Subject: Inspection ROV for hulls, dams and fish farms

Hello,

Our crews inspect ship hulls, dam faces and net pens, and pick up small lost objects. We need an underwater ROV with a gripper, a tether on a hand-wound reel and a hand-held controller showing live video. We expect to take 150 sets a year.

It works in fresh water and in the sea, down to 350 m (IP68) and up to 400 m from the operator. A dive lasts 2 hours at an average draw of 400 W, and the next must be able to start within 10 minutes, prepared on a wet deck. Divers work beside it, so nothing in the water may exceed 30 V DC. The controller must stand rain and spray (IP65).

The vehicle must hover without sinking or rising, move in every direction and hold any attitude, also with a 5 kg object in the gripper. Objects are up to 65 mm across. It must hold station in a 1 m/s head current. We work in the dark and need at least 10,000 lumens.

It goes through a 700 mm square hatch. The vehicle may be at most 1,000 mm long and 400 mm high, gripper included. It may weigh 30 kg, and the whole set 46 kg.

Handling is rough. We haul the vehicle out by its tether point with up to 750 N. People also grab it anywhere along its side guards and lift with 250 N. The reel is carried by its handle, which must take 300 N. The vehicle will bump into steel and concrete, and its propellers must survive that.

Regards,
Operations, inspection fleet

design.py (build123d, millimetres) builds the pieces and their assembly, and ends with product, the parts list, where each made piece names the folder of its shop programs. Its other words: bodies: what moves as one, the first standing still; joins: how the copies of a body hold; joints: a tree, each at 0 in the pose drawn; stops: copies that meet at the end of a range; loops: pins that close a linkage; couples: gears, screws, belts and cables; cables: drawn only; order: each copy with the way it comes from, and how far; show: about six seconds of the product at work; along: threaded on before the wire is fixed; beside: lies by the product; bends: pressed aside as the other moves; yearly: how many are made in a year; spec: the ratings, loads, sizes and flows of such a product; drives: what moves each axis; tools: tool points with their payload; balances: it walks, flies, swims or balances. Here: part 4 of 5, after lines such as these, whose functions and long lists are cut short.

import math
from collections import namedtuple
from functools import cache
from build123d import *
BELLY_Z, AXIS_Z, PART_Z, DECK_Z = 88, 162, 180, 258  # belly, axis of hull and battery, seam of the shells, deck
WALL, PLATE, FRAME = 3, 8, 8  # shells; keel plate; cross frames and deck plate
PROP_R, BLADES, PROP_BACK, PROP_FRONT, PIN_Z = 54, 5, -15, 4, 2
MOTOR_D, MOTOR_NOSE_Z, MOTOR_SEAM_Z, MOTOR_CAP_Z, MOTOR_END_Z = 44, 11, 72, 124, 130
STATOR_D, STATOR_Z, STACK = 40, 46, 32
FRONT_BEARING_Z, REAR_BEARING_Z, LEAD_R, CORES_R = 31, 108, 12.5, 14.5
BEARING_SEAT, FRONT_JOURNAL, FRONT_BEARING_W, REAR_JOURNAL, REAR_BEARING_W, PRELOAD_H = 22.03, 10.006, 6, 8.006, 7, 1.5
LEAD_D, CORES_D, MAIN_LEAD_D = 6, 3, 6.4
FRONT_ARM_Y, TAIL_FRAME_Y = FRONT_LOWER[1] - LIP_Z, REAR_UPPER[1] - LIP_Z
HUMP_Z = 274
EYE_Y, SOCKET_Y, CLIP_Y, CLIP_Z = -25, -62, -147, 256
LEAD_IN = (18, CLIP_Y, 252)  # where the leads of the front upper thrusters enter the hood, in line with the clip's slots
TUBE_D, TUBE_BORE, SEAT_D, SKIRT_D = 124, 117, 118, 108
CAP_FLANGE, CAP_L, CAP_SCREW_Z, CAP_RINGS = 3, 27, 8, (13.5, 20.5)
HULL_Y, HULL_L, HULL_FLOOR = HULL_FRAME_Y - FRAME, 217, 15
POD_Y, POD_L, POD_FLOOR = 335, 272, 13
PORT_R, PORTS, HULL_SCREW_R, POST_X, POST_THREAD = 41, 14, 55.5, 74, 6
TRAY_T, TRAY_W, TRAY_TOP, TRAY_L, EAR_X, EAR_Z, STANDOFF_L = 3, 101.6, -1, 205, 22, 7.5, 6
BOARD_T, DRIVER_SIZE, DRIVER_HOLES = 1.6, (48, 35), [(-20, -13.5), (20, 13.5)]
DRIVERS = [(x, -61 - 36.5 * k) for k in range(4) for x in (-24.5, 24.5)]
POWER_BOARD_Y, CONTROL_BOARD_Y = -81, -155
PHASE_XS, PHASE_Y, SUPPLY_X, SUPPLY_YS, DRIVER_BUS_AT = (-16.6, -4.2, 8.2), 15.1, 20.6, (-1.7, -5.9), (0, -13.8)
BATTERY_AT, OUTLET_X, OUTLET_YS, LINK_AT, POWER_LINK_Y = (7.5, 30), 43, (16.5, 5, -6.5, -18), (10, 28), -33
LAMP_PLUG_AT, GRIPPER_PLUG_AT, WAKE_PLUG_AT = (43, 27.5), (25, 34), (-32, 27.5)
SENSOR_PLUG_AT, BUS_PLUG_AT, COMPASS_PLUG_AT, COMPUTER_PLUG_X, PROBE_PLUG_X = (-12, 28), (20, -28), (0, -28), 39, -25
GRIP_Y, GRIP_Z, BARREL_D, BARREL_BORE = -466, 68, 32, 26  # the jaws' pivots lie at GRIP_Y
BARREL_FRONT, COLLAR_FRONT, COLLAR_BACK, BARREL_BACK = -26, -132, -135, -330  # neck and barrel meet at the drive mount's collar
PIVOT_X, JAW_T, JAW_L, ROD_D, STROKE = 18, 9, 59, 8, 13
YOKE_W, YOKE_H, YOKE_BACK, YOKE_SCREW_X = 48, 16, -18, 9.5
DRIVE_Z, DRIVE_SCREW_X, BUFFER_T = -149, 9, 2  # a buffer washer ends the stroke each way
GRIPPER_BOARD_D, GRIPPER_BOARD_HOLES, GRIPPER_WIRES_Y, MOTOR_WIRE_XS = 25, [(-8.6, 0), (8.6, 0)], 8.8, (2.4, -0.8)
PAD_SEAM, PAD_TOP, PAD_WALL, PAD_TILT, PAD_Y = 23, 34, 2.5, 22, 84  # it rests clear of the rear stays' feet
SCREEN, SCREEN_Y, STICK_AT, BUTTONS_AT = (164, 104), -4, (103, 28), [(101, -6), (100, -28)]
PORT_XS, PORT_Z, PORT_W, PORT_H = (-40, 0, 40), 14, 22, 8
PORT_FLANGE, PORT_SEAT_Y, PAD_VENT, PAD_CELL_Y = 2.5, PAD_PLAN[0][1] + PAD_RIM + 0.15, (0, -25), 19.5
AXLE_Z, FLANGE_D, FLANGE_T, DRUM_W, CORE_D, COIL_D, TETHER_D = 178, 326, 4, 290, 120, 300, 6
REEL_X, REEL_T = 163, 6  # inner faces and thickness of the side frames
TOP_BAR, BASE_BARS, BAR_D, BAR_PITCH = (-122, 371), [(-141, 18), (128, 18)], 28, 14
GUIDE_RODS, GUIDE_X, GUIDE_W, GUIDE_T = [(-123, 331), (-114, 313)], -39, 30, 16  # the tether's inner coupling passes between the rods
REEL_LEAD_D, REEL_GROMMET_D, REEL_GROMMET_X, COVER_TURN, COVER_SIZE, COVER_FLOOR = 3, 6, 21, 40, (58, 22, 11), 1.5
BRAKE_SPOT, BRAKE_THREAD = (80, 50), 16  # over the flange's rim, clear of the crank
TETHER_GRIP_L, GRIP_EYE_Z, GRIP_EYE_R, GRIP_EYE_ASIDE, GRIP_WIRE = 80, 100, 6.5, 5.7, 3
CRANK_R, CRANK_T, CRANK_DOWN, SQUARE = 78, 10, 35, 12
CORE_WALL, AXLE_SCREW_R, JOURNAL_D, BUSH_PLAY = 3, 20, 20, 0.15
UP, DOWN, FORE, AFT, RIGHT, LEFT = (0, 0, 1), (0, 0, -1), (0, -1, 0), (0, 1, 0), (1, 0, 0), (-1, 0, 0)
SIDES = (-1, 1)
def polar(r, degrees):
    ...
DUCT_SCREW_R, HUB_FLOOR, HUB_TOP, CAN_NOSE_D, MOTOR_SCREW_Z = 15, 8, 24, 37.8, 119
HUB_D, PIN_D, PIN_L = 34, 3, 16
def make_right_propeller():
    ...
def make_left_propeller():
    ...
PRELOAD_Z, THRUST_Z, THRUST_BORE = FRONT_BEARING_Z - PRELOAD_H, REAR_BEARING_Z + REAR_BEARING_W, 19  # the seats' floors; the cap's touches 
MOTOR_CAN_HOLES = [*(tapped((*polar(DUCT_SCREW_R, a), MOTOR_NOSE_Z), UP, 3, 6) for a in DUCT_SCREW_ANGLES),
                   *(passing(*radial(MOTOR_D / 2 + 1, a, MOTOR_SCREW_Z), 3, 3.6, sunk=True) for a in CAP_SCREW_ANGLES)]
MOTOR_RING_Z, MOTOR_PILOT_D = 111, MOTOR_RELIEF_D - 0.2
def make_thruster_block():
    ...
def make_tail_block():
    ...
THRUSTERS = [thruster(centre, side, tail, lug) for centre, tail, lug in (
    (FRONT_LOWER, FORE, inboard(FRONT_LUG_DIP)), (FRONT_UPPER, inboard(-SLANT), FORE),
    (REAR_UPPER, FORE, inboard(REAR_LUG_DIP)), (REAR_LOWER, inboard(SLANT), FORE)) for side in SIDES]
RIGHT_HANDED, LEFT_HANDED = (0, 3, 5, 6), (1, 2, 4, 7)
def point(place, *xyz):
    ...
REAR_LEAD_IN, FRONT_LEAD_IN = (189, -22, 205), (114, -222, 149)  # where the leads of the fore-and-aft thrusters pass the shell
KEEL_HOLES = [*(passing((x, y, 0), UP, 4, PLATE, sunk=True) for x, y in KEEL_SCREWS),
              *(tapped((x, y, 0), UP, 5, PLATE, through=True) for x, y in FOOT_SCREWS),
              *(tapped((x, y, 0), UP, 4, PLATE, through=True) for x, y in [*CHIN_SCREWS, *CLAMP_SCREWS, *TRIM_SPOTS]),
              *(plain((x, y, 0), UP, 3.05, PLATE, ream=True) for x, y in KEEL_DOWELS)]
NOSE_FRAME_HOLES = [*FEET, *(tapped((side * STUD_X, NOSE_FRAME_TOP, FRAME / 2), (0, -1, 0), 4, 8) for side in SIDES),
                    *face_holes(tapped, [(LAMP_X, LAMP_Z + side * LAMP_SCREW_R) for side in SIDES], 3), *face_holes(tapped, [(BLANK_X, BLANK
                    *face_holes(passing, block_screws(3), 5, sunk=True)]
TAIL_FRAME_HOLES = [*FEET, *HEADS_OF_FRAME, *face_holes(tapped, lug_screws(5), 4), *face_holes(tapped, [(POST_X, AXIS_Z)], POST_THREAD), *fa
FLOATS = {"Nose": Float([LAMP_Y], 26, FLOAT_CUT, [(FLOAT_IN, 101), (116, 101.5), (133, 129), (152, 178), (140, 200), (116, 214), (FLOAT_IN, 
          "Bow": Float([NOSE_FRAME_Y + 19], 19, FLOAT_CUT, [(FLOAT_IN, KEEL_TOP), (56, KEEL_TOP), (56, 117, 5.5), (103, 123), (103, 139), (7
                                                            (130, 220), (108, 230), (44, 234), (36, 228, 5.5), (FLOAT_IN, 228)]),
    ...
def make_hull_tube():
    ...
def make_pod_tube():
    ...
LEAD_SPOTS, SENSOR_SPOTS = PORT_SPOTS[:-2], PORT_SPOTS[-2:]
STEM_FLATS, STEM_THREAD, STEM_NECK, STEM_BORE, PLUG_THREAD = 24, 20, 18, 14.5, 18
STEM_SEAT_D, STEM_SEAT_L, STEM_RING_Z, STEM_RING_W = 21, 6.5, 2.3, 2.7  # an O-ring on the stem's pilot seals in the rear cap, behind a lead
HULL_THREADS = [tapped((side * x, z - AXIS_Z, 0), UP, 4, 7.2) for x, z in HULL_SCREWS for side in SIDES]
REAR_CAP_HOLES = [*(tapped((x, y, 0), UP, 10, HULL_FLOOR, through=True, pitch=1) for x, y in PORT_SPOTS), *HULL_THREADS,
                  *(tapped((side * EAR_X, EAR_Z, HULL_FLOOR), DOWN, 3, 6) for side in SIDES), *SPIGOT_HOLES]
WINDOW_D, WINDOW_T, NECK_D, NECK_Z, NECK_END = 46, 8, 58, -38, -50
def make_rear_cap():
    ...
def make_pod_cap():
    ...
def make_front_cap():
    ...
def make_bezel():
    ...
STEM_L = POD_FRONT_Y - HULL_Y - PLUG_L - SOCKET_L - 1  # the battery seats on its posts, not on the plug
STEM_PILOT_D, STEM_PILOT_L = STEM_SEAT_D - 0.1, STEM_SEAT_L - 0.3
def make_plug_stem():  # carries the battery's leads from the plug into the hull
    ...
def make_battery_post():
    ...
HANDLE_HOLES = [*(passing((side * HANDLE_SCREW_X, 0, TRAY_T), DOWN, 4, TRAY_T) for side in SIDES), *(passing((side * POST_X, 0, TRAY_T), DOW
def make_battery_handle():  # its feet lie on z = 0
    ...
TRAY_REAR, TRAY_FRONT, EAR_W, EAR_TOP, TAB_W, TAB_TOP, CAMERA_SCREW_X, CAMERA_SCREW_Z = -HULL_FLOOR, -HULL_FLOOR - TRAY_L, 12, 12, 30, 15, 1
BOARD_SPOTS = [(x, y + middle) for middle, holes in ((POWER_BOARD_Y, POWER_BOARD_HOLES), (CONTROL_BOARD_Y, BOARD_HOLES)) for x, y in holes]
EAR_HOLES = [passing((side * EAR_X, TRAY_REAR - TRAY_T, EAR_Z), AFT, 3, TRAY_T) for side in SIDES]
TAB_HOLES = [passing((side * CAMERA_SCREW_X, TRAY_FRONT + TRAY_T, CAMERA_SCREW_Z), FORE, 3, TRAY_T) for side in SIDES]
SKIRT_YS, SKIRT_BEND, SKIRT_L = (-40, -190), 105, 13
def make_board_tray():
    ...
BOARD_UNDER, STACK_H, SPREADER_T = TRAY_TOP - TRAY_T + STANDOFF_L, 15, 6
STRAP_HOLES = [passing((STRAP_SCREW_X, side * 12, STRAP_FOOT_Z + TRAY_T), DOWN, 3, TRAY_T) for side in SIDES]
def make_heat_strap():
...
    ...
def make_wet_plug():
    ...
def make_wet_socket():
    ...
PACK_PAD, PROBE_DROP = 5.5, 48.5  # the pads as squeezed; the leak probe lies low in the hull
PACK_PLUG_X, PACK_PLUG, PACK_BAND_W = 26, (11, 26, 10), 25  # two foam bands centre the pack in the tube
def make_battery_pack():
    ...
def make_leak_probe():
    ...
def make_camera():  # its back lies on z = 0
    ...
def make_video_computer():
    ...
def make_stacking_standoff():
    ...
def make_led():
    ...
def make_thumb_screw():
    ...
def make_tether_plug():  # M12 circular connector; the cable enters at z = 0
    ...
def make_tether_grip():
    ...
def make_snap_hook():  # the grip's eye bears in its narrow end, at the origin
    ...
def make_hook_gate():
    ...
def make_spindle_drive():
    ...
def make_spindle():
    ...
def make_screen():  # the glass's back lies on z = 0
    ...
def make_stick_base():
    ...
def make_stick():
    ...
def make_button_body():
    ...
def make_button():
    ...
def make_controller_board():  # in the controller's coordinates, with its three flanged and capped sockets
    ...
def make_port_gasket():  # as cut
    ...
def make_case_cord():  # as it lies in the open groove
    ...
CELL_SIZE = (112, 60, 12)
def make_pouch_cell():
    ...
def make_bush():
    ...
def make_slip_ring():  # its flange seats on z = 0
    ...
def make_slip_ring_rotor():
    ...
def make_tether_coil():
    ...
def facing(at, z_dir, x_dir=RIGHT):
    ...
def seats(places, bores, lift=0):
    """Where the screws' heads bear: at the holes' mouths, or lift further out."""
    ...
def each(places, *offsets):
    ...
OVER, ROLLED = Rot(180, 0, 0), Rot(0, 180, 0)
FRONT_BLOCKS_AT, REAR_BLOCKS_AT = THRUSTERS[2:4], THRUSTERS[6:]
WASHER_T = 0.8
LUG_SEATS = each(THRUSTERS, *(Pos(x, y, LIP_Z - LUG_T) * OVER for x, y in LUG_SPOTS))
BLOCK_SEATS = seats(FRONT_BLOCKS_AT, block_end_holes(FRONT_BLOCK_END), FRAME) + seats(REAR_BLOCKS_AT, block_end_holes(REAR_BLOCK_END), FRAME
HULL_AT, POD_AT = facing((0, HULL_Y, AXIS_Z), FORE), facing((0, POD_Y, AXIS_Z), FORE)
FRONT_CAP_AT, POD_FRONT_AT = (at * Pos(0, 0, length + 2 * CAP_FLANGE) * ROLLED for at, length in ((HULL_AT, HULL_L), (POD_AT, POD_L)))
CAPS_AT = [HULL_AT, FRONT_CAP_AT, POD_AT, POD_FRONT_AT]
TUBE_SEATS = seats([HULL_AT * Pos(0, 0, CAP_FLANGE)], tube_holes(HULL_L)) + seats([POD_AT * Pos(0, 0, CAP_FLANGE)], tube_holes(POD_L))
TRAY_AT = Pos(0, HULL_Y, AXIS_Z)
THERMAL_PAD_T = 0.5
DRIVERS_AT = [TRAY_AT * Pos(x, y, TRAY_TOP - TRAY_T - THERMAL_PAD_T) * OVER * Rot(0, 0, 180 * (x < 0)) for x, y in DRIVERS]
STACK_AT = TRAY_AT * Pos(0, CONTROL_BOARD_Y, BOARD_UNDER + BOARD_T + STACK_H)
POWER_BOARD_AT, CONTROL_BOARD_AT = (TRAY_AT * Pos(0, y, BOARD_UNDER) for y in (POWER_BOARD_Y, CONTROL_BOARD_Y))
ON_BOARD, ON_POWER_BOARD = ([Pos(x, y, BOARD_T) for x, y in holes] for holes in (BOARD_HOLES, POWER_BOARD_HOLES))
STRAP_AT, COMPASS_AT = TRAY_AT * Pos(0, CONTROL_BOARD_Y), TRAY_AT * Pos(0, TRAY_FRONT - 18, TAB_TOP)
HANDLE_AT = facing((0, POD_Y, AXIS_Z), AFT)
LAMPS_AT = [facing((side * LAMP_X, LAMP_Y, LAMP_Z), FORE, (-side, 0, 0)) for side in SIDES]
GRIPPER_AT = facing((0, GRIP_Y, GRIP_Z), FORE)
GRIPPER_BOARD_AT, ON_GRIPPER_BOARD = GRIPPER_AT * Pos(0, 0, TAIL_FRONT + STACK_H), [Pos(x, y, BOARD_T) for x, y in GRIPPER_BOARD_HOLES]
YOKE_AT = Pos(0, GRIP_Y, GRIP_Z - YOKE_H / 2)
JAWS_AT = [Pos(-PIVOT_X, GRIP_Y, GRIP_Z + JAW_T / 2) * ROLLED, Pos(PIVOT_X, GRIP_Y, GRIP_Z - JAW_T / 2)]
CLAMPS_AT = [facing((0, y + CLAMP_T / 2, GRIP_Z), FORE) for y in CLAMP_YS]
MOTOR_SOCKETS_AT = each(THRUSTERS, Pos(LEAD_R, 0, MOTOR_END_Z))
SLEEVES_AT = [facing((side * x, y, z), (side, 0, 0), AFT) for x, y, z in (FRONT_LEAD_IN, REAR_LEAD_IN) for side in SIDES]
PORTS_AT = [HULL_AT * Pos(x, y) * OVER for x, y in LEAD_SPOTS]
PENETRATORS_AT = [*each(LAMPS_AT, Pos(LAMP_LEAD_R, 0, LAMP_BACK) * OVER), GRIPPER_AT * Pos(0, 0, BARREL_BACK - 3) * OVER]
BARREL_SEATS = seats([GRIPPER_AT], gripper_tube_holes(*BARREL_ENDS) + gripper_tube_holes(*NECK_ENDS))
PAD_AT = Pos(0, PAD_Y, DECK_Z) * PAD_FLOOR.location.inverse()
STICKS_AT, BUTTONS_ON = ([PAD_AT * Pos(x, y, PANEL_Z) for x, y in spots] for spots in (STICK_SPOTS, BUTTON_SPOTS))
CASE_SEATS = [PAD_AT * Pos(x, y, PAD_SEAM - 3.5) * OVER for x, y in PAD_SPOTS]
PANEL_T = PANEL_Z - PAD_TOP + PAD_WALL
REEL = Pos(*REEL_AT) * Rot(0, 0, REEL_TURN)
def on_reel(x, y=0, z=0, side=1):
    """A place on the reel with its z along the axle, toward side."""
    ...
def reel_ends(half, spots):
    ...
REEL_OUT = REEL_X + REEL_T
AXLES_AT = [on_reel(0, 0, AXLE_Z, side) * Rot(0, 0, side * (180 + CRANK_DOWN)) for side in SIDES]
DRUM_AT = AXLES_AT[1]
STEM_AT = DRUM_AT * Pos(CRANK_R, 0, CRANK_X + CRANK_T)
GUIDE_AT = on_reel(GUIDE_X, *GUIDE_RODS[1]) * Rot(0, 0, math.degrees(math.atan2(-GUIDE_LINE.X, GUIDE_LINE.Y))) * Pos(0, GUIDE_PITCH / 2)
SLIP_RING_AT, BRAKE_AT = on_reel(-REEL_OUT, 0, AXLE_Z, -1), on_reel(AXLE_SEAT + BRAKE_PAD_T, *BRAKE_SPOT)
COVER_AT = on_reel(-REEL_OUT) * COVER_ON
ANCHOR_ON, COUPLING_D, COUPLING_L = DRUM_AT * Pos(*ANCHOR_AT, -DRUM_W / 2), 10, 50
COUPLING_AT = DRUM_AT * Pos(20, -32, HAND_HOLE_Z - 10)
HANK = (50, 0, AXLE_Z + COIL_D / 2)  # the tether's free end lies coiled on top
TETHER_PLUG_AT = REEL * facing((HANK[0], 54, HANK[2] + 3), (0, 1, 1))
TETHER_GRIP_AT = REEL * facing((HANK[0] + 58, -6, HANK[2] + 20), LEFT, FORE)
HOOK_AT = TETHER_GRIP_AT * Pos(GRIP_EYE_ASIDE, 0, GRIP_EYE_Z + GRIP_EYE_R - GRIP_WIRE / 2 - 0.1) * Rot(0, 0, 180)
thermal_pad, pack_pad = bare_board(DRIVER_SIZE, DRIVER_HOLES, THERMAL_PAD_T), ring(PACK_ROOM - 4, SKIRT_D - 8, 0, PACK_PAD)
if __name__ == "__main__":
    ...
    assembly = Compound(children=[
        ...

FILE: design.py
        *[place * outer_ring(13.8, 22, FRONT_BEARING_W) for place in each(THRUSTERS, FRONT_BEARING_Z)],  # Front bearing outer ring
        *[place * inner_ring(10, 13.8, FRONT_BEARING_W) for place in each(THRUSTERS, FRONT_BEARING_Z)],  # Front bearing inner ring
        *[place * outer_ring(12.5, 22, REAR_BEARING_W) for place in each(THRUSTERS, REAR_BEARING_Z)],  # Rear bearing outer ring
        *[place * inner_ring(8, 12.5, REAR_BEARING_W) for place in each(THRUSTERS, REAR_BEARING_Z)],  # Rear bearing inner ring
        *[place * wave_washer(16, 21.5, 0.3, PRELOAD_H) for place in each(THRUSTERS, PRELOAD_Z)],  # Preload washer
        *[place * o_ring(STATOR_D - 3, 2) for place in each(THRUSTERS, MOTOR_RING_Z + 1.35)],  # Motor O-ring
        *[place * screw("ISO10642", 3, 8) for place in seats(THRUSTERS, MOTOR_CAN_HOLES[3:])],  # Motor cap screw
        *[THRUSTERS[k] * make_right_propeller() for k in RIGHT_HANDED],  # Right propeller

        *[THRUSTERS[k] * make_left_propeller() for k in LEFT_HANDED],  # Left propeller
        *[place * dowel(PIN_D, PIN_L) for place in each(THRUSTERS, facing((-PIN_L / 2, 0, PIN_Z), RIGHT, AFT))],  # Drive pin
        *[place * ring(5.3, 10, 0, 1) for place in each(THRUSTERS, PROP_BACK - 1)],  # Propeller washer
        *[place * lock_nut(5, 8, 6.2) for place in each(THRUSTERS, Pos(0, 0, PROP_BACK - 1) * OVER)],  # Propeller nut
        *[place * screw("ISO7380", 3, 8) for place in seats(THRUSTERS, MOTOR_CAN_HOLES[:3], MOTOR_NOSE_Z - HUB_FLOOR)],  # Duct screw
        *[place * ring(4.3, 9, 0, WASHER_T) for place in LUG_SEATS],  # Lug washer
        *[place * screw("ISO4762", 4, 12) for place in each(LUG_SEATS, WASHER_T)],  # Lug screw
        *[place * make_thruster_block() for place in FRONT_BLOCKS_AT],  # Thruster block
        *[place * make_tail_block() for place in REAR_BLOCKS_AT],  # Tail block
        *[place * screw("ISO10642", 5, 16) for place in BLOCK_SEATS],  # Block screw
        *[place * make_thruster_socket() for place in MOTOR_SOCKETS_AT],  # Thruster socket
        *[place * make_thruster_plug() for place in MOTOR_SOCKETS_AT],  # Thruster plug
        *[Pos(side * LEAD_IN[0], *LEAD_IN[1:]) * make_grommet() for side in SIDES],  # Grommet
        *[place * make_lead_sleeve() for place in SLEEVES_AT],  # Lead sleeve
        *[place * make_penetrator() for place in PENETRATORS_AT],  # Cable penetrator
        *[place * make_feed_through() for place in PORTS_AT],  # Hull socket
        *[place * make_lead_plug() for place in PORTS_AT],  # Lead plug
        *[place * make_inner_plug() for place in PORTS_AT],  # Inner plug
        HULL_AT * Pos(0, 0, CAP_FLANGE) * make_hull_tube(),  # Hull tube
        HULL_AT * make_rear_cap(),  # Rear cap
        FRONT_CAP_AT * make_front_cap(),  # Front cap
        *[place * o_ring(SEAT_D - 4, 2.5) for place in each(CAPS_AT, *(z + 1.65 for z in CAP_RINGS))],  # Cap O-ring
        *[place * screw("ISO10642", 3, 8) for place in TUBE_SEATS],  # Tube screw
        *[place * screw("ISO7380", 4, 14) for place in seats([HULL_AT], HULL_THREADS, FRAME)],  # Hull screw
        FRONT_CAP_AT * unit([rod(WINDOW_D, NECK_END, NECK_END + WINDOW_T)]),  # Camera window
        FRONT_CAP_AT * Pos(0, 0, NECK_END + 1.35) * o_ring(WINDOW_D, 2),  # Window O-ring
        FRONT_CAP_AT * make_bezel(),  # Camera bezel
        HULL_AT * Pos(*SENSOR_SPOTS[0]) * OVER * hex_plug(10, 14, 12),  # Depth sensor
        HULL_AT * Pos(*SENSOR_SPOTS[1]) * OVER * hex_plug(10, 14, 9),  # Vacuum plug
        HULL_AT * make_plug_stem(),  # Plug stem
        HULL_AT * Pos(0, 0, STEM_RING_Z + STEM_RING_W / 2) * o_ring(STEM_NECK, 2),  # Stem O-ring
        HULL_AT * Pos(0, -PROBE_DROP, HULL_FLOOR) * make_leak_probe(),  # Leak probe
        HULL_AT * Pos(0, 0, -STEM_L) * OVER * make_wet_plug(),  # Battery plug
        TRAY_AT * make_board_tray(),  # Board tray
        *[TRAY_AT * Pos(0, sum(SKIRT_YS) / 2) * Rot(0, 0, a) * make_skirt_pad() for a in (0, 180)],  # Skirt gap pad
        *[place * screw("ISO7380", 3, 8) for place in seats([TRAY_AT], EAR_HOLES + TAB_HOLES)],  # Tray screw
        *[TRAY_AT * Pos(x, y, TRAY_TOP - TRAY_T) * ring(3, 4.2, 0, STANDOFF_L) for x, y in BOARD_SPOTS],  # Clinch standoff
        *[place * thermal_pad for place in each(DRIVERS_AT, -THERMAL_PAD_T)],  # Thermal pad
        *[place * make_driver_board() for place in DRIVERS_AT],  # Motor driver board
        *[place * screw("ISO7380", 3, 6) for place in each(DRIVERS_AT, *(Pos(x, y, BOARD_T) for x, y in DRIVER_HOLES)) + each([POWER_BOARD_AT], *ON_POWER_BOARD) + each([STACK_AT], *ON_BOARD) + each([GRIPPER_BOARD_AT], *ON_GRIPPER_BOARD)],  # Board screw
        TRAY_AT * Pos(0, POWER_BOARD_Y, TRAY_TOP) * slab(68, 44, BOARD_UNDER - TRAY_TOP),  # Board gap pad
        POWER_BOARD_AT * make_power_board(),  # Power board
        CONTROL_BOARD_AT * make_control_board(),  # Control board
        *[place * make_stacking_standoff() for place in each([CONTROL_BOARD_AT], *ON_BOARD) + each([GRIPPER_AT], *(Pos(hole.at) for hole in SPACER_THREADS))],  # Stacking standoff
        STACK_AT * make_video_computer(),  # Video computer
        STRAP_AT * make_heat_strap(),  # Heat strap
        *[place * screw("ISO7380", 3, 8) for place in seats([STRAP_AT], STRAP_HOLES)],  # Strap screw
        STRAP_AT * make_strap_pad(),  # Strap gap pad
        HULL_AT * Pos(0, 0, -TRAY_FRONT) * make_camera(),  # Camera
        COMPASS_AT * slab(16, 12, 4),  # Compass
        POD_AT * Pos(0, 0, CAP_FLANGE) * make_pod_tube(),  # Pod tube
        *[place * make_pod_cap() for place in CAPS_AT[2:]],  # Pod cap
        *[place * pack_pad for place in each(CAPS_AT[2:], POD_FLOOR)],  # Pack pad
        POD_FRONT_AT * Pos(0, 0, POD_FLOOR + PACK_PAD) * make_pack_spacer(),  # Pack spacer
        POD_AT * Pos(0, 0, POD_FLOOR + PACK_PAD) * make_battery_pack(),  # Battery pack
        *[place * ring(PACK_D, TUBE_BORE, 0, PACK_BAND_W) for place in each(CAPS_AT[2:], 2 * PACK_BAND_W)],  # Pack band
        POD_FRONT_AT * OVER * make_wet_socket(),  # Battery socket
        POD_AT * OVER * hex_plug(16, 22, 9),  # Relief valve
        HANDLE_AT * make_battery_handle(),  # Battery handle
        *[place * screw("ISO7380", 4, 8) for place in seats([HANDLE_AT], HANDLE_HOLES[:2])],  # Handle screw
        *[facing((side * POST_X, TAIL_FRAME_Y, AXIS_Z), AFT) * make_battery_post() for side in SIDES],  # Battery post
        *[place * make_thumb_screw() for place in seats([HANDLE_AT], HANDLE_HOLES[2:])],  # Thumb screw
        *[place * make_lamp_housing() for place in LAMPS_AT],  # Lamp housing
        *[place * make_led() for place in each(LAMPS_AT, LED_Z)],  # Lamp LED
        *[place * unit([rod(GLASS_D, LAMP_FRONT - GLASS_T, LAMP_FRONT)]) for place in LAMPS_AT],  # Lamp glass
        *[place * o_ring(GLASS_D, 1.5) for place in each(LAMPS_AT, LAMP_FRONT - 1)],  # Lamp O-ring
        *[place * make_lamp_ring() for place in LAMPS_AT],  # Lamp ring
        *[place * screw("ISO7380", 3, 10) for place in seats(LAMPS_AT, LAMP_SCREW_HOLES)],  # Lamp screw
        GRIPPER_AT * make_barrel(),  # Gripper barrel
        GRIPPER_AT * make_gripper_neck(),  # Gripper neck
        GRIPPER_AT * make_gripper_nose(),  # Gripper nose
        GRIPPER_AT * make_drive_mount(),  # Drive mount
        GRIPPER_AT * make_gripper_tail(),  # Gripper tail
        GRIPPER_BOARD_AT * make_gripper_board(),  # Gripper board
        *[place * o_ring(BARREL_BORE - 3, 2) for place in each([GRIPPER_AT], *(z + 1.35 for z in BARREL_RING_ZS))],  # Barrel O-ring
        *[place * o_ring(ROD_D, 1.5) for place in each([GRIPPER_AT], *(z + 1 for z in ROD_RING_ZS))],  # Rod O-ring
        *[place * screw("ISO10642", 3, 6) for place in BARREL_SEATS],  # Barrel screw
        GRIPPER_AT * make_spindle_drive(),  # Gripper gear motor
        GRIPPER_AT * make_spindle(),  # Gripper lead screw
        *[place * screw("ISO4762", 2.5, 35) for place in seats([GRIPPER_AT], DRIVE_SCREW_HOLES)],  # Gear motor screw
        GRIPPER_AT * make_drive_nut(),  # Drive nut
        GRIPPER_AT * make_push_rod(),  # Push rod
        GRIPPER_AT * Pos(0, 0, MOUNT_FRONT) * ring(9.7, 13, 0, BUFFER_T),  # Rear buffer
        GRIPPER_AT * Pos(0, 0, ROD_COLLAR) * ring(7.7, 12, 0, BUFFER_T),  # Front buffer
        Pos(0, GRIP_Y - CROSS_PIN_Z, GRIP_Z - 4) * dowel(4, 8),  # Cross pin
        YOKE_AT * make_yoke(),  # Yoke
        *[place * screw("ISO7380", 3, 12) for place in seats([YOKE_AT], YOKE_SCREW_HOLES)],  # Yoke screw
        *[place * make_jaw() for place in JAWS_AT],  # Jaw
        *[place * ring(4.05, JAW_BUSH_D, 0, JAW_T) for place in JAWS_AT],  # Jaw bush
        *[place * slab(JAW_PAD_T, JAW_PAD_YS[1] - JAW_PAD_YS[0], JAW_T) for place in each(JAWS_AT, Pos(JAW_PAD_T / 2 - PIVOT_X, sum(JAW_PAD_YS) / 2))],  # Jaw pad
        *[Pos(side * PIVOT_X, GRIP_Y, GRIP_Z - YOKE_H / 2) * dowel(4, YOKE_H) for side in SIDES],  # Pivot pin
        *[place * make_barrel_clamp() for place in CLAMPS_AT],  # Barrel clamp
        *[place * screw("ISO4762", 4, 16) for place in seats(CLAMPS_AT, CLAMP_HOLES[:2])],  # Clamp screw
        *[place * screw("ISO4762", 4, 20) for place in seats(CLAMPS_AT, CLAMP_HOLES[2:3])],  # Pinch screw
        PAD_AT * make_controller_top(),  # Controller top
        PAD_AT * make_controller_bottom(),  # Controller bottom
        PAD_AT * Pos(0, SCREEN_Y, PAD_TOP - GLASS_DEPTH) * make_screen(),  # Screen
        *[place * make_stick_base() for place in STICKS_AT],  # Stick base
        *[place * make_stick() for place in STICKS_AT],  # Stick
        *[place * ring(22, 26, -PANEL_T - 3, -PANEL_T) for place in STICKS_AT],  # Stick nut
        *[place * make_button_body() for place in BUTTONS_ON[1:]],  # Button body
        *[place * make_button() for place in BUTTONS_ON[1:]],  # Button
        BUTTONS_ON[0] * make_button_body(),  # Power switch body
        BUTTONS_ON[0] * make_button(),  # Power button
        *[place * panel_nut(12, 14, 3) for place in each(BUTTONS_ON[1:], -PANEL_T - 3)],  # Button nut
        BUTTONS_ON[0] * Pos(0, 0, -PANEL_T - 3) * panel_nut(12, 14, 3),  # Power switch nut
        PAD_AT * make_controller_board(),  # Controller main board
        PAD_AT * Pos(0, PAD_CELL_Y, PAD_WALL) * make_pouch_cell(),  # Controller cell
        *[PAD_AT * Pos(x, y, BOARD_Z + BOARD_T) * tapping_screw(9.5) for x, y in PAD_BOARD_SPOTS],  # Main board screw
        PAD_AT * make_case_cord(),  # Case seal
        *[PAD_AT * Pos(x, 0) * make_port_gasket() for x in PORT_XS],  # Socket gasket
        PAD_AT * Pos(*PAD_VENT) * OVER * hex_plug(6, 10, 6),  # Breather plug
        PAD_AT * Pos(*PAD_VENT, PAD_WALL) * panel_nut(6, 10, 3),  # Breather nut
        *[place * ring(2.9, 5.8, 0, 0.5) for place in CASE_SEATS],  # Sealing washer
        *[place * tapping_screw(9.5) for place in each(CASE_SEATS, 0.5)],  # Case screw
        on_reel(-REEL_OUT) * make_reel_frame(),  # Reel frame
        on_reel(REEL_X) * make_brake_frame(),  # Brake frame
        on_reel(0, *TOP_BAR) * make_handle_bar(),  # Handle bar
        *[on_reel(0, y, z) * make_base_bar() for y, z in BASE_BARS],  # Base bar
        *[place * screw("ISO7380", 5, 16) for place in reel_ends(REEL_OUT, BAR_SPOTS)],  # Bar screw
        *[on_reel(0, y, z) * make_guide_rod() for y, z in GUIDE_RODS],  # Guide rod
        *[place * screw("ISO7380", 4, 14) for place in reel_ends(REEL_OUT, GUIDE_RODS)],  # Guide rod screw
        GUIDE_AT * Pos(0, 0, -GUIDE_W / 2) * make_guide_block(),  # Guide block
        *[on_reel(side * REEL_X, 0, AXLE_Z, -side) * make_bush() for side in SIDES],  # Drum bush
        DRUM_AT * Pos(0, 0, REEL_X - BUSH_FLANGE - WAVE_H) * wave_washer(JOURNAL_D + 0.3, 28, 0.3, WAVE_H),  # Drag washer
        BRAKE_AT * make_brake_knob(),  # Brake knob
        BRAKE_AT * unit([rod(BRAKE_PAD_D, -BRAKE_PAD_T, 0), rod(PAD_STEM_D, 0, PAD_STEM_L)]),  # Brake pad
        DRUM_AT * make_drum_core(),  # Drum core
        *[place * make_drum_flange() for place in each(AXLES_AT, DRUM_W / 2)],  # Drum flange
        *[DRUM_AT * Rot(0, 0, a) * Pos(TIE_R, 0) * make_tie_rod() for a in TIE_ANGLES],  # Tie rod
        *[place * screw("ISO10642", 4, 12) for place in seats([DRUM_AT], CORE_HOLES)],  # Core screw
        *[place * screw("ISO7380", 4, 12) for place in seats(each(AXLES_AT, DRUM_W / 2), FLANGE_HOLES[:4])],  # Tie rod screw
        AXLES_AT[0] * make_hollow_axle(),  # Hollow axle
        AXLES_AT[1] * make_crank_axle(),  # Crank axle
        *[place * screw("ISO7380", 4, 10) for place in seats(AXLES_AT, AXLE_SCREW_HOLES)],  # Axle screw
        DRUM_AT * Pos(0, 0, CRANK_X) * make_crank(),  # Crank
        DRUM_AT * ring(6.4, 17, CRANK_X + CRANK_T, CRANK_SCREW_X),  # Crank washer
        DRUM_AT * Pos(0, 0, CRANK_SCREW_X) * screw("ISO7380", 6, 12),  # Crank screw
        STEM_AT * make_crank_stem(),  # Crank stem
        STEM_AT * make_crank_grip(),  # Crank grip
        STEM_AT * ring(5.3, 12, SPINDLE_END, SPINDLE_END + 1),  # Grip washer
        STEM_AT * Pos(0, 0, SPINDLE_END + 1) * screw("ISO7380", 5, 10),  # Grip screw
        SLIP_RING_AT * make_slip_ring(),  # Slip ring case
        SLIP_RING_AT * make_slip_ring_rotor(),  # Slip ring rotor
        SLIP_RING_AT * ring(9.6, AXLE_BORE, -12, -2),  # Rotor sleeve
        *[SLIP_RING_AT * Pos(y, 0, 2) * screw("ISO7380", 3, 8) for y, _ in SLIP_RING_SPOTS],  # Slip ring screw
        COVER_AT * Pos(REEL_GROMMET_X, 0) * make_reel_grommet(),  # Reel grommet
        COVER_AT * make_socket_cover(),  # Socket cover
        *[place * screw("ISO10642", 3, 16) for place in seats([COVER_AT], COVER_HOLES)],  # Cover screw
        DRUM_AT * make_tether_coil(),  # Tether coil
        ANCHOR_ON * make_p_clip(),  # Tether clip
        ANCHOR_ON * Pos(0, 0, -FLANGE_T) * OVER * screw("ISO7380", 4, 14),  # Anchor screw
        ANCHOR_ON * Pos(0, 0, P_CLIP_T) * lock_nut(4, 7, 5),  # Anchor nut
        COUPLING_AT * dowel(COUPLING_D, COUPLING_L),  # Tether coupling
        TETHER_PLUG_AT * make_tether_plug(),  # Tether plug
        TETHER_GRIP_AT * make_tether_grip(),  # Tether grip
        HOOK_AT * make_snap_hook(),  # Snap hook
        HOOK_AT * make_hook_gate(),  # Snap hook gate
    ])


# ---------------------------------------------------------------- cables
def xyz(vector):
    return [round(v, 3) for v in vector]


def cable(d, points, finish="black rubber", body="vehicle"):
    return {"d": d, "finish": finish, "through": [[body, xyz(p)] for p in points]}


def joined(*lengths):
    return {**lengths[0], "through": [stop for length in lengths for stop in length["through"]]}


def sided(side, points):
    return [(side * x, y, z) for x, y, z in points]


def inside(place, points):
    return [point(place, *p) for p in points]


def to_port(port):
    """The end of a lead: straight into its plug on the rear cap."""
    return inside(PORTS_AT[port], [(0, 0, THRUSTER_PLUG_L + z) for z in (3, 0)])


def through_wall(at, reach, heading):
    """A lead runs straight through its grommet or sleeve."""
    return [tuple(Vector(at) + Vector(heading) * reach * k) for k in (-1, 0, 1)]


def slack_turns(r, z, pitch, angles):
    """Spare length that lies along a bore's wall, so that a wire is joined before the bore is closed."""
    return [(*polar(r, a), z + pitch * a / 360) for a in angles]


def in_hull(port, points):
    """The cores of a lead from their inner plug on, in the tray's coordinates."""
    return inside(PORTS_AT[port], [(0, 0, INNER_PLUG_Z - INNER_PLUG_L - z) for z in (0, 2)]) + inside(TRAY_AT, sided(SIDES[port % 2], points))


UNDER_DRIVERS, ON_BOARDS = TRAY_TOP - TRAY_T - THERMAL_PAD_T - BOARD_T, BOARD_UNDER + BOARD_T
DRIVER_YS = [y for _, y in DRIVERS[::2]]
TETHER_PORT, GRIPPER_PORT, LAMP_PORT = 0, 1, 6
# By pairs of thrusters: the first of their ports, the lead's way outside, its cores' way inside, the row of its driver
THRUSTER_LEADS = [(4, [(206, -363, 111), (214, -365, 136), (221, -338, 154), (220, -280, 166), (212, -245, 169), (186, -223.5, 166), (156, -223, 156), *through_wall(FRONT_LEAD_IN, 12, LEFT), (85, -210, 145),
                       (84, -186, 135), (86, -140, 134), (86, -70, 134), (86, -30, 134), (85, -2, 135), (76, 16, 137), (60, 22, 140), (43, 15, 143)], [(33, -37, -20), (25, -43, -21)], 0),
                  (10, [(44.5, -129.5, 292.5), (24.5, -141, 300.5), (10.5, CLIP_Y + 1, 289), (10.5, CLIP_Y, 272.5), (16.5, CLIP_Y, 262), *through_wall(LEAD_IN, 3.5, DOWN), (18, -143.5, 238.5), (18, -131, 230),
                        (18, -110, 230), (16, -70, 232), (14, -30, 236), (16, -2, 236), (19, 16, 229), (22, 22, 214), (25, 15, 199)],
                   [(29, -36, 20), (32, -36, -4), (26, -46, -30), (14, -90, -38), (16, -140, -28)], 3),
                  (8, [(208, 45, 247), (224, 16, 232), (225, -8, 214), (215, -19, 207), *through_wall(REAR_LEAD_IN, 14, LEFT), (150, -20, 203), (105, -17, 201.5), (85.5, -9.5, 198), (75, 8.5, 193), (61, 20, 187),
                       (43, 15, 182)], [(37, -35, 10), (36, -36, -6), (31, -48, -24), (20, -100, -30)], 2),
                  (2, [(47, 277, 20), (34, 245, 26), (28, 150, 56), (25, 70, 66), (25, 36, 76), (25, 24, 96), (25.5, 22, 114), (25.6, 13, 127)], [(25, -42, -32), (21, -66, -27)], 1)]


def on_driver(side, row, x, y, high=0):
    """A place over a driver board, as on the +x side of the tray; the other side's boards are turned end for end."""
    return DRIVERS[1][0] + x, DRIVER_YS[row] - side * y, UNDER_DRIVERS - high


def on_power_board(x, y):
    return abs(x), POWER_BOARD_Y + y, ON_BOARDS + 6


def thruster_cables(k):
    first, outside, cores, row = THRUSTER_LEADS[k // 2]
    side, at, port = SIDES[k % 2], THRUSTERS[k], first + k % 2
    return [*(cable(1.9, inside(at, [(CORES_R + dx, 3 * dy, STATOR_Z + STACK + 6), *slack_turns(CORES_R + 1 + dx, 91 - dy, 9, range(40, 321, 40)),
                                     *((CORES_R + dx, dy, z) for z in (REAR_BEARING_Z, REAR_BEARING_Z + 3, MOTOR_END_Z - 7))]), f"{colour} plastic")
              for colour, (dx, dy) in zip(("red", "yellow", "blue"), (polar(1.15, a) for a in (0, 120, 240)))),
            cable(LEAD_D, [*inside(at, [(LEAD_R, 0, MOTOR_END_Z + THRUSTER_PLUG_L + z) for z in (0, 4)]), *sided(side, outside), *to_port(port)]),
            cable(CORES_D, in_hull(port, [*cores, on_driver(side, row, PHASE_XS[1], PHASE_Y, 7), on_driver(side, row, PHASE_XS[1], PHASE_Y)]), "red plastic")]


def driver_supply(side, row):
    start, end = POWER_BOARD_Y + OUTLET_YS[row], on_driver(side, row, SUPPLY_X, sum(SUPPLY_YS) / 2)
    over = [(OUTLET_X, start, ON_BOARDS + 10), (OUTLET_X, start, 22), (37 - 2 * row, start + 10, 33 + 2 * row), (39 - row, -43, 30 + row), (46 + row, -36, 13)]
    return cable(CORES_D, inside(TRAY_AT, sided(side, [*over, (45 + 2 * row, -35, -8), (44 - 3 * row, -43, -22 - 3 * row), (end[0] - 1, end[1] + 4, -19), end])), "red plastic")


def driver_bus(side):
    taps = [on_driver(side, row, DRIVER_BUS_AT[0] + 6 * bool(dy), DRIVER_BUS_AT[1] - side * dy, high) for row in (3, 2, 1, 0) for dy, high in ((-15, 11), (0, 4.5))][1:]
    return cable(2, inside(TRAY_AT, sided(side, [(BUS_PLUG_AT[0], CONTROL_BOARD_Y + BUS_PLUG_AT[1], ON_BOARDS + 5), (13, -195, 11), (10, -201, 0), (14, -196, -11), *taps])), "white plastic")


def lamp_cables(k):
    side, lead = SIDES[k], LAMP_CORES_R
    outside = [(95, -192, 168), (87, -182, 152), (85, -160, 146), (85, -70, 146), (85, -30, 146), (85, -2, 148), (77, 16, 152), (62, 21, 156), (47, 14, 160)]
    return [cable(4, [*inside(LAMPS_AT[k], [(lead, 0, LED_Z), (lead, 0, -6), (LAMP_LEAD_R, 0, LAMP_BACK + 5), (LAMP_LEAD_R, 0, LAMP_BACK - 15)]), *sided(side, outside), *to_port(LAMP_PORT + k)]),
            cable(2, in_hull(LAMP_PORT + k, [(41, -35, 6), (42, -45, 19), on_power_board(*LAMP_PLUG_AT)]), "red plastic")]


def wound(x0, x1, sag, phase):
    """A slack turn of the tether that crosses the ones beneath."""
    r = COIL_D / 2 + TETHER_D / 2
    turn_ = [(x0 + (x1 - x0) * (1 - math.cos(math.radians(a))) / 2 + a / 60, r + sag * math.sin(math.radians(a / 2)) ** 2, phase + a) for a in range(0, 361, 20)]
    return cable(TETHER_D, inside(REEL, [(x, polar(r, a)[0], AXLE_Z + polar(r, a)[1]) for x, r, a in turn_]), TETHER, "drum")


def on_coil(x, y, lift):
    return x, y, AXLE_Z + math.sqrt((COIL_D / 2 + TETHER_D / 2 + lift) ** 2 - y * y)


TETHER, POLES = "#f0c419 plastic", [(-1.5, "black plastic"), (1.5, "red plastic")]

HANK_TURNS = [on_coil(HANK[0] + polar(62 - a / 45, a)[0], -48 + a / 90 + polar(72 - a / 40, a)[1], 2 + a / 200) for a in range(240, 1380, 30)]
HANK_LOOPS = [[(HANK[0] + x + u, 58 + v, HANK[2] + z + rise * v) for u, v in (polar(r, a) for a in range(180, -1, -30))] for x, z, r, rise in ((8, 4, 62, 0.37), (-8, -2, 44, 0.5))]
HANK_END = [on_coil(HANK[0] + 18 + u, 38 + v, 0) for u, v in (polar(19, a) for a in range(0, -181, -45))]
# Slack loops under the screen let the controller's top half stand open on its front edge while the leads of sticks, buttons and screen are joined to the board
PANEL_LOOPS = [[(82, 26, 12), (68, 24, 23), (48, 19, 25), (42, 2, 25), (51, -14, 25), (62, -23, 21)], [(82, -6, 11), (68, -7, 20), (56, -10, 21), (51, -20, 21), (54, -29, 21), (62, -32, 19)],
               [(82, -32, 11), (73, -47, 19), (61, -55, 22), (54, -48, 22), (60, -41, 20)]]
SCREEN_LOOP = [(38, -19, 22), (23, -19, 21), (15, -28, 21), (23, -37, 21), (38, -38, 21)]
CABLES = [
    *(c for k in range(len(THRUSTERS)) for c in thruster_cables(k)), *(c for k in range(2) for c in lamp_cables(k)),
    *(driver_supply(side, row) for side in SIDES for row in range(4)), *map(driver_bus, SIDES),
    *(cable(1.5, [*inside(GRIPPER_BOARD_AT, [*((x, GRIPPER_WIRES_Y, z) for z in (BOARD_T, 15)), *slack_turns(GRIPPER_WIRES_Y, 20 + x, 13, range(150, 751, 60))]), point(GRIPPER_AT, x, 5, DRIVE_Z - 86)], finish)
      for x, finish in zip(MOTOR_WIRE_XS, ("red plastic", "black plastic"))),
    cable(3, [*inside(GRIPPER_BOARD_AT, [(0, -GRIPPER_WIRES_Y, 0), (0, -6, -7), (0, -1, 1 - STACK_H)]), point(GRIPPER_AT, 0, 0, BARREL_BACK + 6)], "red plastic"),
    cable(5, [point(GRIPPER_AT, 0, 0, z) for z in (BARREL_BACK + 6, BARREL_BACK, BARREL_BACK - 20)] + [(3, -70, 68), (7, -15, 68), (9, 13, 76), (9, 23, 96), (9, 17, 116), *to_port(GRIPPER_PORT)]),
    cable(4, [(0, SOCKET_Y, HUMP_Z - 12), (0, SOCKET_Y + 1, 248), (0, -49, 232.5), (0, EYE_Y, 228.5), (0, 0, 229), (-9, 19, 220), (-40, 25, 203), (-76, 25, 176), (-66, 24, 136), (-28, 24, 121), (-11, 13, 121), *to_port(TETHER_PORT)]),
    cable(2, in_hull(TETHER_PORT, [(11, -36, -30), (13, -37, -4), (16, -42, 22), (22, -80, 44), (36, -125, 32), (38, CONTROL_BOARD_Y + 10, ON_BOARDS + STACK_H + BOARD_T)]), "blue plastic"),
    cable(1.5, in_hull(TETHER_PORT, [(12, -33, -30), (14, -34, -4), (19, -39, 18), (28, -50, 20), on_power_board(*WAKE_PLUG_AT)]), "blue plastic"),
    cable(2, in_hull(GRIPPER_PORT, [(11, -36, -30), (13, -36, -4), (15, -37, 14), (21, -43, 19), on_power_board(*GRIPPER_PLUG_AT)]), "red plastic"),
    cable(2, inside(TRAY_AT, [*((SENSOR_SPOTS[0][0], y, SENSOR_SPOTS[0][1]) for y in (-7, -16, -26)), (-10, -80, 38), (-12, -117, 16), (SENSOR_PLUG_AT[0], CONTROL_BOARD_Y + SENSOR_PLUG_AT[1], ON_BOARDS + 5)]),
          "white plastic"),
    cable(1.2, inside(TRAY_AT, [(0, -HULL_FLOOR - 10, -PROBE_DROP), (0, -33, -42), (-11, -31, -16), (-13.5, -30, -2), (-14, -36, 22), (-20, -80, 26), (PROBE_PLUG_X, -117, 15),
                                (PROBE_PLUG_X, CONTROL_BOARD_Y + SENSOR_PLUG_AT[1], ON_BOARDS + 5)]), "white plastic"),
    *(cable(MAIN_LEAD_D, inside(TRAY_AT, sided(side, [*((3.4, y, 0) for y in (STEM_L - 8, 20, 0, -HULL_FLOOR)), (5, -30, 5), (7, -43, 11), on_power_board(*BATTERY_AT)])), finish)
      for side, (_, finish) in zip(SIDES, POLES)),
    *(cable(MAIN_LEAD_D, inside(POD_FRONT_AT, [(side * x, side * y, POD_FLOOR + z) for x, y, z in ((-3.4, 0, 0), (-7, 3, 12), (-14, 19, 20), (2, 33, 22), (20, 27, 22.5), (PACK_PLUG_X, PACK_PLUG[1] / 2, 22.5))]), finish)
      for side, (_, finish) in zip(SIDES, POLES)),
    cable(2, inside(TRAY_AT, [on_power_board(LINK_AT[0], POWER_LINK_Y), (LINK_AT[0], -120.5, 15.5), (LINK_AT[0], CONTROL_BOARD_Y + LINK_AT[1], ON_BOARDS + 6)]), "white plastic"),
    cable(2, inside(TRAY_AT, [(COMPUTER_PLUG_X, CONTROL_BOARD_Y, ON_BOARDS + 5), (48, CONTROL_BOARD_Y, 14), (47, CONTROL_BOARD_Y, 23), (41, CONTROL_BOARD_Y, 25)]), "white plastic"),
    cable(1.5, inside(TRAY_AT, [(0, CONTROL_BOARD_Y - 26, ON_BOARDS + STACK_H + BOARD_T), (0, -192, 25), (0, -214, 22), (0, TRAY_FRONT - 6, TAB_TOP)]), "white plastic"),
    cable(1.5, [*inside(TRAY_AT, [(0, CONTROL_BOARD_Y + COMPASS_PLUG_AT[1], ON_BOARDS + 5), (4, -194, 14), (6, -214, 19)]), point(COMPASS_AT, 5, 6, 2)], "white plastic"),
    *(cable(1.2, inside(PAD_AT, sided(side, [(x, y + dy, z), (x - 8, y + dy, 9), *((u, v + dy, w + dy / 2) for u, v, w in loop), (66, end + dy, BOARD_Z + BOARD_T)])), finish)
      for side in SIDES for (x, y), z, loop, end in zip([STICK_AT, *BUTTONS_AT], (PANEL_Z - 20, PANEL_Z - 18, PANEL_Z - 18), PANEL_LOOPS, (-24, -32, -40)) for dy, finish in POLES),
    *(cable(1.2, inside(PAD_AT, [(45 + dx, -20, PAD_TOP - GLASS_DEPTH - 5), *((u + dx, v - dx, w - dx / 2) for u, v, w in SCREEN_LOOP), (45 + dx, -36, BOARD_Z + BOARD_T)]), finish) for dx, finish in POLES),
    *(cable(1.4, inside(PAD_AT, [(dx - 42, -4, PAD_WALL + CELL_SIZE[2]), (dx - 42, -12, 19), (dx - 42, -20, BOARD_Z + BOARD_T)]), finish) for dx, finish in POLES),
    cable(REEL_LEAD_D, [*inside(REEL, [(-REEL_OUT - 6, 3, AXLE_Z - 8), (-REEL_OUT - 7, 15, AXLE_Z - 28), (-REEL_OUT - 12, 38, AXLE_Z - 42)]),
                        *inside(COVER_AT, [(REEL_GROMMET_X - 1.6, 3.2, -REEL_T - 10), *((REEL_GROMMET_X, 0, z) for z in (-REEL_T - 2, -REEL_T / 2, 3))])]),
    *(cable(1.2, inside(COVER_AT, [(REEL_GROMMET_X, 0.7 * side, 3), (REEL_GROMMET_X - 2, side, 6.8), (12, 2 * side, 8.5), (3, 2.5 * side, 8.3), (-1, 2.5 * side, 6)]), f"{colour} plastic")
      for side, colour in zip(SIDES, ("blue", "white"))),  # its two pairs
    cable(3, [*inside(DRUM_AT, [(0, 0, 12 - REEL_OUT), (0, 0, -DRUM_W / 2), (0, 0, -60), (8, -13, -28)]), *inside(COUPLING_AT, [(0, 0, COUPLING_L + 6), (0, 0, COUPLING_L)])], body="drum"),
    cable(TETHER_D, [*inside(COUPLING_AT, [(0, 0, 0), (0, 0, -5)]), *inside(DRUM_AT, [(8, -36, -127), (-18, -35, -138)]), *inside(ANCHOR_ON, [(-P_CLIP_REACH, y, TETHER_D / 2 + 1) for y in (-6, 0, 6)]),
                     *inside(DRUM_AT, [(-20, 35, -140), (18, 35, -134), (44, 18, -122), (CORE_D / 2, 0, -112)])], TETHER, "drum"),
    *(wound(*turn_) for turn_ in ((-136, -128, 10, 60), (-120, -136, 9, 30), (-100, -122, 10, 80), (-66, -112, 9, 50), (-84, -98, 5, 100), (-60, -40, 6, 40), (0, 26, 4, 70), (40, -10, 3, 20))),
    joined(cable(TETHER_D, inside(REEL, [on_coil(GUIDE_X - 12, y, 0) for y in (50, 0)]), TETHER),
           cable(TETHER_D, inside(GUIDE_AT, [(50, -8, -2), *((k * GUIDE_T / 2, 0, 0) for k in (1.5, 0, -1.5)), (-28, -8, 8), (-26, -28, 22), (-8, -33, 34)]), TETHER, "tether guide"),
           cable(TETHER_D, inside(REEL, HANK_TURNS), TETHER)),
    cable(TETHER_D, [*inside(REEL, [HANK_TURNS[-1], on_coil(105, -62, 12), on_coil(134, -44, 14), on_coil(133, -17, 16)]), *inside(TETHER_GRIP_AT, [(0, 0, TETHER_GRIP_L * k / 4) for k in range(5)]),
                     *inside(REEL, [(7, 3, 346), (-3, 28, 339), *HANK_LOOPS[0], (102, 22, 336), (50, 11, 344), (12, 28, 332), *HANK_LOOPS[1], *HANK_END]),
                     *inside(TETHER_PLUG_AT, [(0, 0, z) for z in (0, 6, 12)])], TETHER)]


# ---------------------------------------------------------------- product
def copies(name, *numbers):
    return [f"{name}-{k + 1}" for k in (numbers[0] if isinstance(numbers[0], (range, list, tuple)) else numbers)]


def one(name):
    return f"{name}-1"


def made(material, finish, **more):
    return {"material": material, "finish": finish, **more}


def bought(name, material=None, finish=None, grams=None, *threads):
    words = {"bought": name, "material": material, "finish": finish, "grams": grams, "threads": list(threads)}
    return {word: value for word, value in words.items() if value}


def thread(male, d, pitch, z0, z1, at=(0, 0)):
    return {"male": male, "d": d, "pitch": pitch, "from": [*at, z0], "to": [*at, z1]}


def threads_of(bores, *more):
    """The planned threads of a made piece."""
    return [*({"male": False, "d": b.tap, "pitch": b.pitch, "from": xyz(b.at), "to": xyz(Vector(b.at) + Vector(b.along) * b.tap_depth)} for b in bores if b.tap), *more]


ALUMINIUM, SHEET, STAINLESS, ACETAL, NYLON, CASE = "aluminium 6061-T6", "aluminium 5052-H32", "stainless steel 316", "acetal (POM)", "PA6-GF30", "PC-ABS"
BLACK, PLASTIC, GREY = "#1b1c1e anodised", "#1d1e21 plastic", "#6b6f77 paint"
MADE = {
    "Keel plate": made(ALUMINIUM, BLACK, threads=threads_of(KEEL_HOLES)), "Deck plate": made(ALUMINIUM, BLACK), "Nose frame": made(ALUMINIUM, BLACK, threads=threads_of(NOSE_FRAME_HOLES)),
    "Hull frame": made(ALUMINIUM, BLACK), "Mid frame": made(ALUMINIUM, BLACK), "Tail frame": made(ALUMINIUM, BLACK, threads=threads_of(TAIL_FRAME_HOLES)), "Front arm": made(ALUMINIUM, BLACK),
    **{f"{name} float": made("foam", "#2e3033 plastic") for name in [*FLOATS, "Rail"]}, "Pack spacer": made("foam", "#2e3033 plastic"),
    "Upper shell": made(CASE, GREY), "Lower shell": made(CASE, GREY), "Nose plate": made(CASE, "#2b2d32 plastic"), "Blank": made(ACETAL, "#24262b plastic"),
    "Stud": made(STAINLESS, "stainless steel", threads=[thread(True, 4, 0.7, -7, -2)]), "Accessory mount": made(ACETAL, PLASTIC), "Cable clip": made(ACETAL, PLASTIC),
    "Stay": made(ALUMINIUM, BLACK), "Rail": made(ALUMINIUM, "#303235 anodised"), "Rail plug": made(ALUMINIUM, BLACK), "Guard bow": made(ALUMINIUM, BLACK),
    "Duct": made(NYLON, "#45484e plastic"), "Right propeller": made(NYLON, PLASTIC), "Left propeller": made(NYLON, PLASTIC),
    "Motor can": made(ALUMINIUM, BLACK), "Motor cap": made(ALUMINIUM, BLACK), "Motor shaft": made(STAINLESS, "stainless steel"), "Thruster block": made(ALUMINIUM, BLACK), "Tail block": made(ALUMINIUM, BLACK),
    "Hull tube": made(ALUMINIUM, BLACK), "Rear cap": made(ALUMINIUM, BLACK, threads=threads_of(REAR_CAP_HOLES, thread(False, STEM_THREAD, 1.5, STEM_SEAT_L, HULL_FLOOR))),
    "Front cap": made(ALUMINIUM, BLACK, threads=[thread(True, NECK_D, 1, NECK_END, NECK_Z - 2)]), "Camera bezel": made(ALUMINIUM, BLACK, threads=[thread(False, NECK_D, 1, NECK_END + 2, NECK_Z - 1)]),
    "Plug stem": made(ALUMINIUM, BLACK, threads=[thread(True, STEM_THREAD, 1.5, STEM_PILOT_L + 2, HULL_FLOOR)]), "Board tray": made(SHEET, "aluminium"), "Heat strap": made(SHEET, "aluminium"),
    "Motor driver board": made("FR4", "green plastic"), "Power board": made("FR4", "green plastic"), "Control board": made("FR4", "green plastic"), "Gripper board": made("FR4", "green plastic"),
    "Pod tube": made(ALUMINIUM, BLACK), "Pod cap": made(ALUMINIUM, BLACK), "Battery handle": made(SHEET, BLACK),
    "Battery post": made(ALUMINIUM, BLACK, threads=[thread(True, POST_THREAD, 1, 0.5 - FRAME, -2)]),
    "Lamp housing": made(ALUMINIUM, BLACK, threads=[thread(True, LAMP_THREAD, 1, LAMP_FLANGE + 2, LAMP_FRONT)]),
    "Lamp ring": made(ALUMINIUM, BLACK, threads=[thread(False, LAMP_THREAD, 1, LAMP_FRONT - 9, LAMP_FRONT - 2)]),
    "Gripper barrel": made(ALUMINIUM, "#4a4c4c anodised"), "Gripper neck": made(ALUMINIUM, "#4a4c4c anodised"),
    "Gripper nose": made(ALUMINIUM, BLACK), "Drive mount": made(ALUMINIUM, "#6a6c6c anodised"), "Gripper tail": made(ALUMINIUM, BLACK),
    "Drive nut": made("phosphor bronze", "bronze", threads=[thread(False, 6, 1, NUT_BACK, ROD_BACK)]),
    "Push rod": made(STAINLESS, "stainless steel", threads=[thread(True, 6, 1, ROD_BACK - 8, ROD_BACK - 2)]),
    "Yoke": made(STAINLESS, "stainless steel"), "Jaw": made(ALUMINIUM, "#2c2e33 anodised"), "Barrel clamp": made(ALUMINIUM, BLACK),
    "Controller top": made(CASE, "#26282b plastic"), "Controller bottom": made(CASE, "#26282b plastic"),
    "Reel frame": made(ALUMINIUM, "#45474d anodised", threads=threads_of(REEL_FRAME_HOLES)), "Brake frame": made(ALUMINIUM, "#45474d anodised", threads=threads_of(BRAKE_FRAME_HOLES)),
    "Handle bar": made(ALUMINIUM, "#2a2b2e anodised"), "Base bar": made(ALUMINIUM, BLACK), "Guide rod": made(ALUMINIUM, BLACK),
    "Guide block": made(ACETAL, PLASTIC), "Drum core": made(ALUMINIUM, "aluminium"), "Drum flange": made(ALUMINIUM, BLACK), "Tie rod": made(ALUMINIUM, "aluminium"),
    "Hollow axle": made(ALUMINIUM, BLACK), "Crank axle": made(ALUMINIUM, BLACK), "Crank": made(ALUMINIUM, BLACK, threads=threads_of(CRANK_HOLES)),
    "Crank stem": made(ALUMINIUM, "#e2561b anodised", threads=[thread(True, 8, 1.25, -CRANK_T, -2)]), "Crank grip": made(ACETAL, PLASTIC),
    "Brake knob": made(ACETAL, PLASTIC, threads=[thread(True, BRAKE_THREAD, 1.5, 0, KNOB_SHANK - 3)]),
    "Socket cover": made(ACETAL, PLASTIC), "Stay seat": made(SHEET, BLACK), "Eye sleeve": made(ALUMINIUM, BLACK), "Snout float": made("foam", "#2e3033 plastic")}

# Screws are A4-70; those that go into metal have a nylon locking patch, since liquid locker would crack the shells.
# Where they are wet they are set in jointing compound, and the zinc trim anodes, bonded to the keel by their screws, protect the bare threads
STANDARD = {
    "Frame dowel": "ISO2338 3x10", "Anode screw": "ISO7380 M4x20", "Lug washer": "ISO7089 M4", "Propeller washer": "ISO7089 M5", "Strap screw": "ISO7380 M3x8",
    "Core screw": "ISO10642 M4x12", "Anchor screw": "ISO7380 M4x14", "Anchor nut": "ISO10511 M4", "Eye washer": "ISO7089 M8", "Eye nut": "ISO7040 M8", "Cover screw": "ISO10642 M3x16", "Bow mount screw": "ISO10642 M4x20",
    "Frame screw": "ISO10642 M4x14", "Nose screw": "ISO7380 M4x10", "Chin screw": "ISO7380 M4x8", "Mount screw": "ISO10642 M4x25", "Clip screw": "ISO4762 M4x35", "Clip nut": "ISO10511 M4",
    "Socket nut": "ISO4035 M16x1.5", "Breather nut": "ISO4035 M6x0.75", "Stay screw": "ISO7380 M5x20", "Rail screw": "ISO10642 M4x20", "Plug screw": "ISO10642 M4x12", "Bow screw": "ISO10642 M4x16",
    "Front bearing outer ring": "BEARING 6900", "Front bearing inner ring": "BEARING 6900", "Rear bearing outer ring": "BEARING 608", "Rear bearing inner ring": "BEARING 608",
    "Motor O-ring": "ORING 37x2", "Motor cap screw": "ISO10642 M3x8", "Drive pin": "ISO2338 3x16", "Propeller nut": "ISO7040 M5", "Duct screw": "ISO7380 M3x8", "Lug screw": "ISO4762 M4x12",
    "Block screw": "ISO10642 M5x16", "Cap O-ring": "ORING 114x2.5", "Tube screw": "ISO10642 M3x8", "Hull screw": "ISO7380 M4x14", "Window O-ring": "ORING 46x2", "Stem O-ring": "ORING 18x2", "Tray screw": "ISO7380 M3x8",
    "Clinch standoff": "STANDOFF M3x6", "Board screw": "ISO7380 M3x6", "Handle screw": "ISO7380 M4x8", "Lamp O-ring": "ORING 30x1.5", "Blank O-ring": "ORING 9.5x1.5", "Lamp screw": "ISO7380 M3x10",
    "Barrel O-ring": "ORING 23x2", "Rod O-ring": "ORING 8x1.5", "Barrel screw": "ISO10642 M3x6", "Gear motor screw": "ISO4762 M2.5x35", "Cross pin": "ISO2338 4x8", "Yoke screw": "ISO7380 M3x12",
    "Pivot pin": "ISO2338 4x16", "Clamp screw": "ISO4762 M4x16", "Pinch screw": "ISO4762 M4x20", "Main board screw": "TAPPING 2.9x9.5", "Case screw": "TAPPING 2.9x9.5", "Bar screw": "ISO7380 M5x16",
    "Guide rod screw": "ISO7380 M4x14", "Tie rod screw": "ISO7380 M4x12", "Axle screw": "ISO7380 M4x10", "Crank screw": "ISO7380 M6x12", "Grip screw": "ISO7380 M5x10", "Slip ring screw": "ISO7380 M3x8"}

MOTOR = "frameless brushless motor 40 x 32, wound for 21.6 V, 3300 rpm, 0.8 N m, sensorless"
SPINDLE_DRIVE = "planetary gear motor 22 mm with M6 x 1 lead screw and thrust bearing, 18 V, 420 rpm, 0.35 N m, with suppression capacitors"
STICK, BUTTON = "sealed Hall thumb stick 22 mm with panel gasket, IP67, two axes, spring centred, 5 V", "sealed black push button for a 12 mm hole, with O-ring, IP67, momentary, 24 V 1 A"
SLIP_RING, CONNECTOR = "capsule slip ring, 4 ways, 2 A", "wet-mateable coaxial battery connector, 2 poles, 80 A, 50 bar, anti-spark, with O-ring"
MOTOR_CONNECTOR, HULL_CONNECTOR = "underwater connector, 3 pins, 20 A, 50 bar", "keyed underwater connector, 4 pins, 20 A, 50 bar"
POWER_BUTTON = "sealed black push button for a 12 mm hole, with O-ring, IP67, latching, two poles, 36 V 1 A"
SNAP_HOOK = "snap hook DIN 5299 C 50 x 5, A4, 100 kg"
UNITS = {
    "Motor stator": bought(MOTOR, "electrical steel and copper", "copper", 190), "Motor rotor": bought(MOTOR, "steel and neodymium", "nickel", 92),
    "Shaft seal": bought("rotary pressure shaft seal 8 x 22 x 7, PTFE lip, FKM, 50 bar", "rubber FKM", "black rubber", 5),
    "Preload washer": {**bought("wave spring washer 16 x 21.5 x 0.3, free height 2.7, for a 22 mm bearing, 75 N", "stainless spring steel 301", "stainless steel", 0.4), "flexible": True},
    "Thruster socket": bought(MOTOR_CONNECTOR + ", bulkhead socket M10 x 1 with O-ring", "aluminium, anodised, and neoprene", BLACK, 7, thread(True, 10, 1, -7, 0), thread(True, 10, 1, 4, 10)),
    "Thruster plug": bought(MOTOR_CONNECTOR + ", moulded-on plug with locking sleeve", "neoprene and acetal", "black plastic", 4, thread(False, 10, 1, 4, 10)),
    "Hull socket": bought(HULL_CONNECTOR + ", feed-through M10 x 1 with O-ring", "aluminium, anodised, and neoprene", BLACK, 9, thread(True, 10, 1, INNER_PLUG_Z - 5, 0), thread(True, 10, 1, 4, 10)),
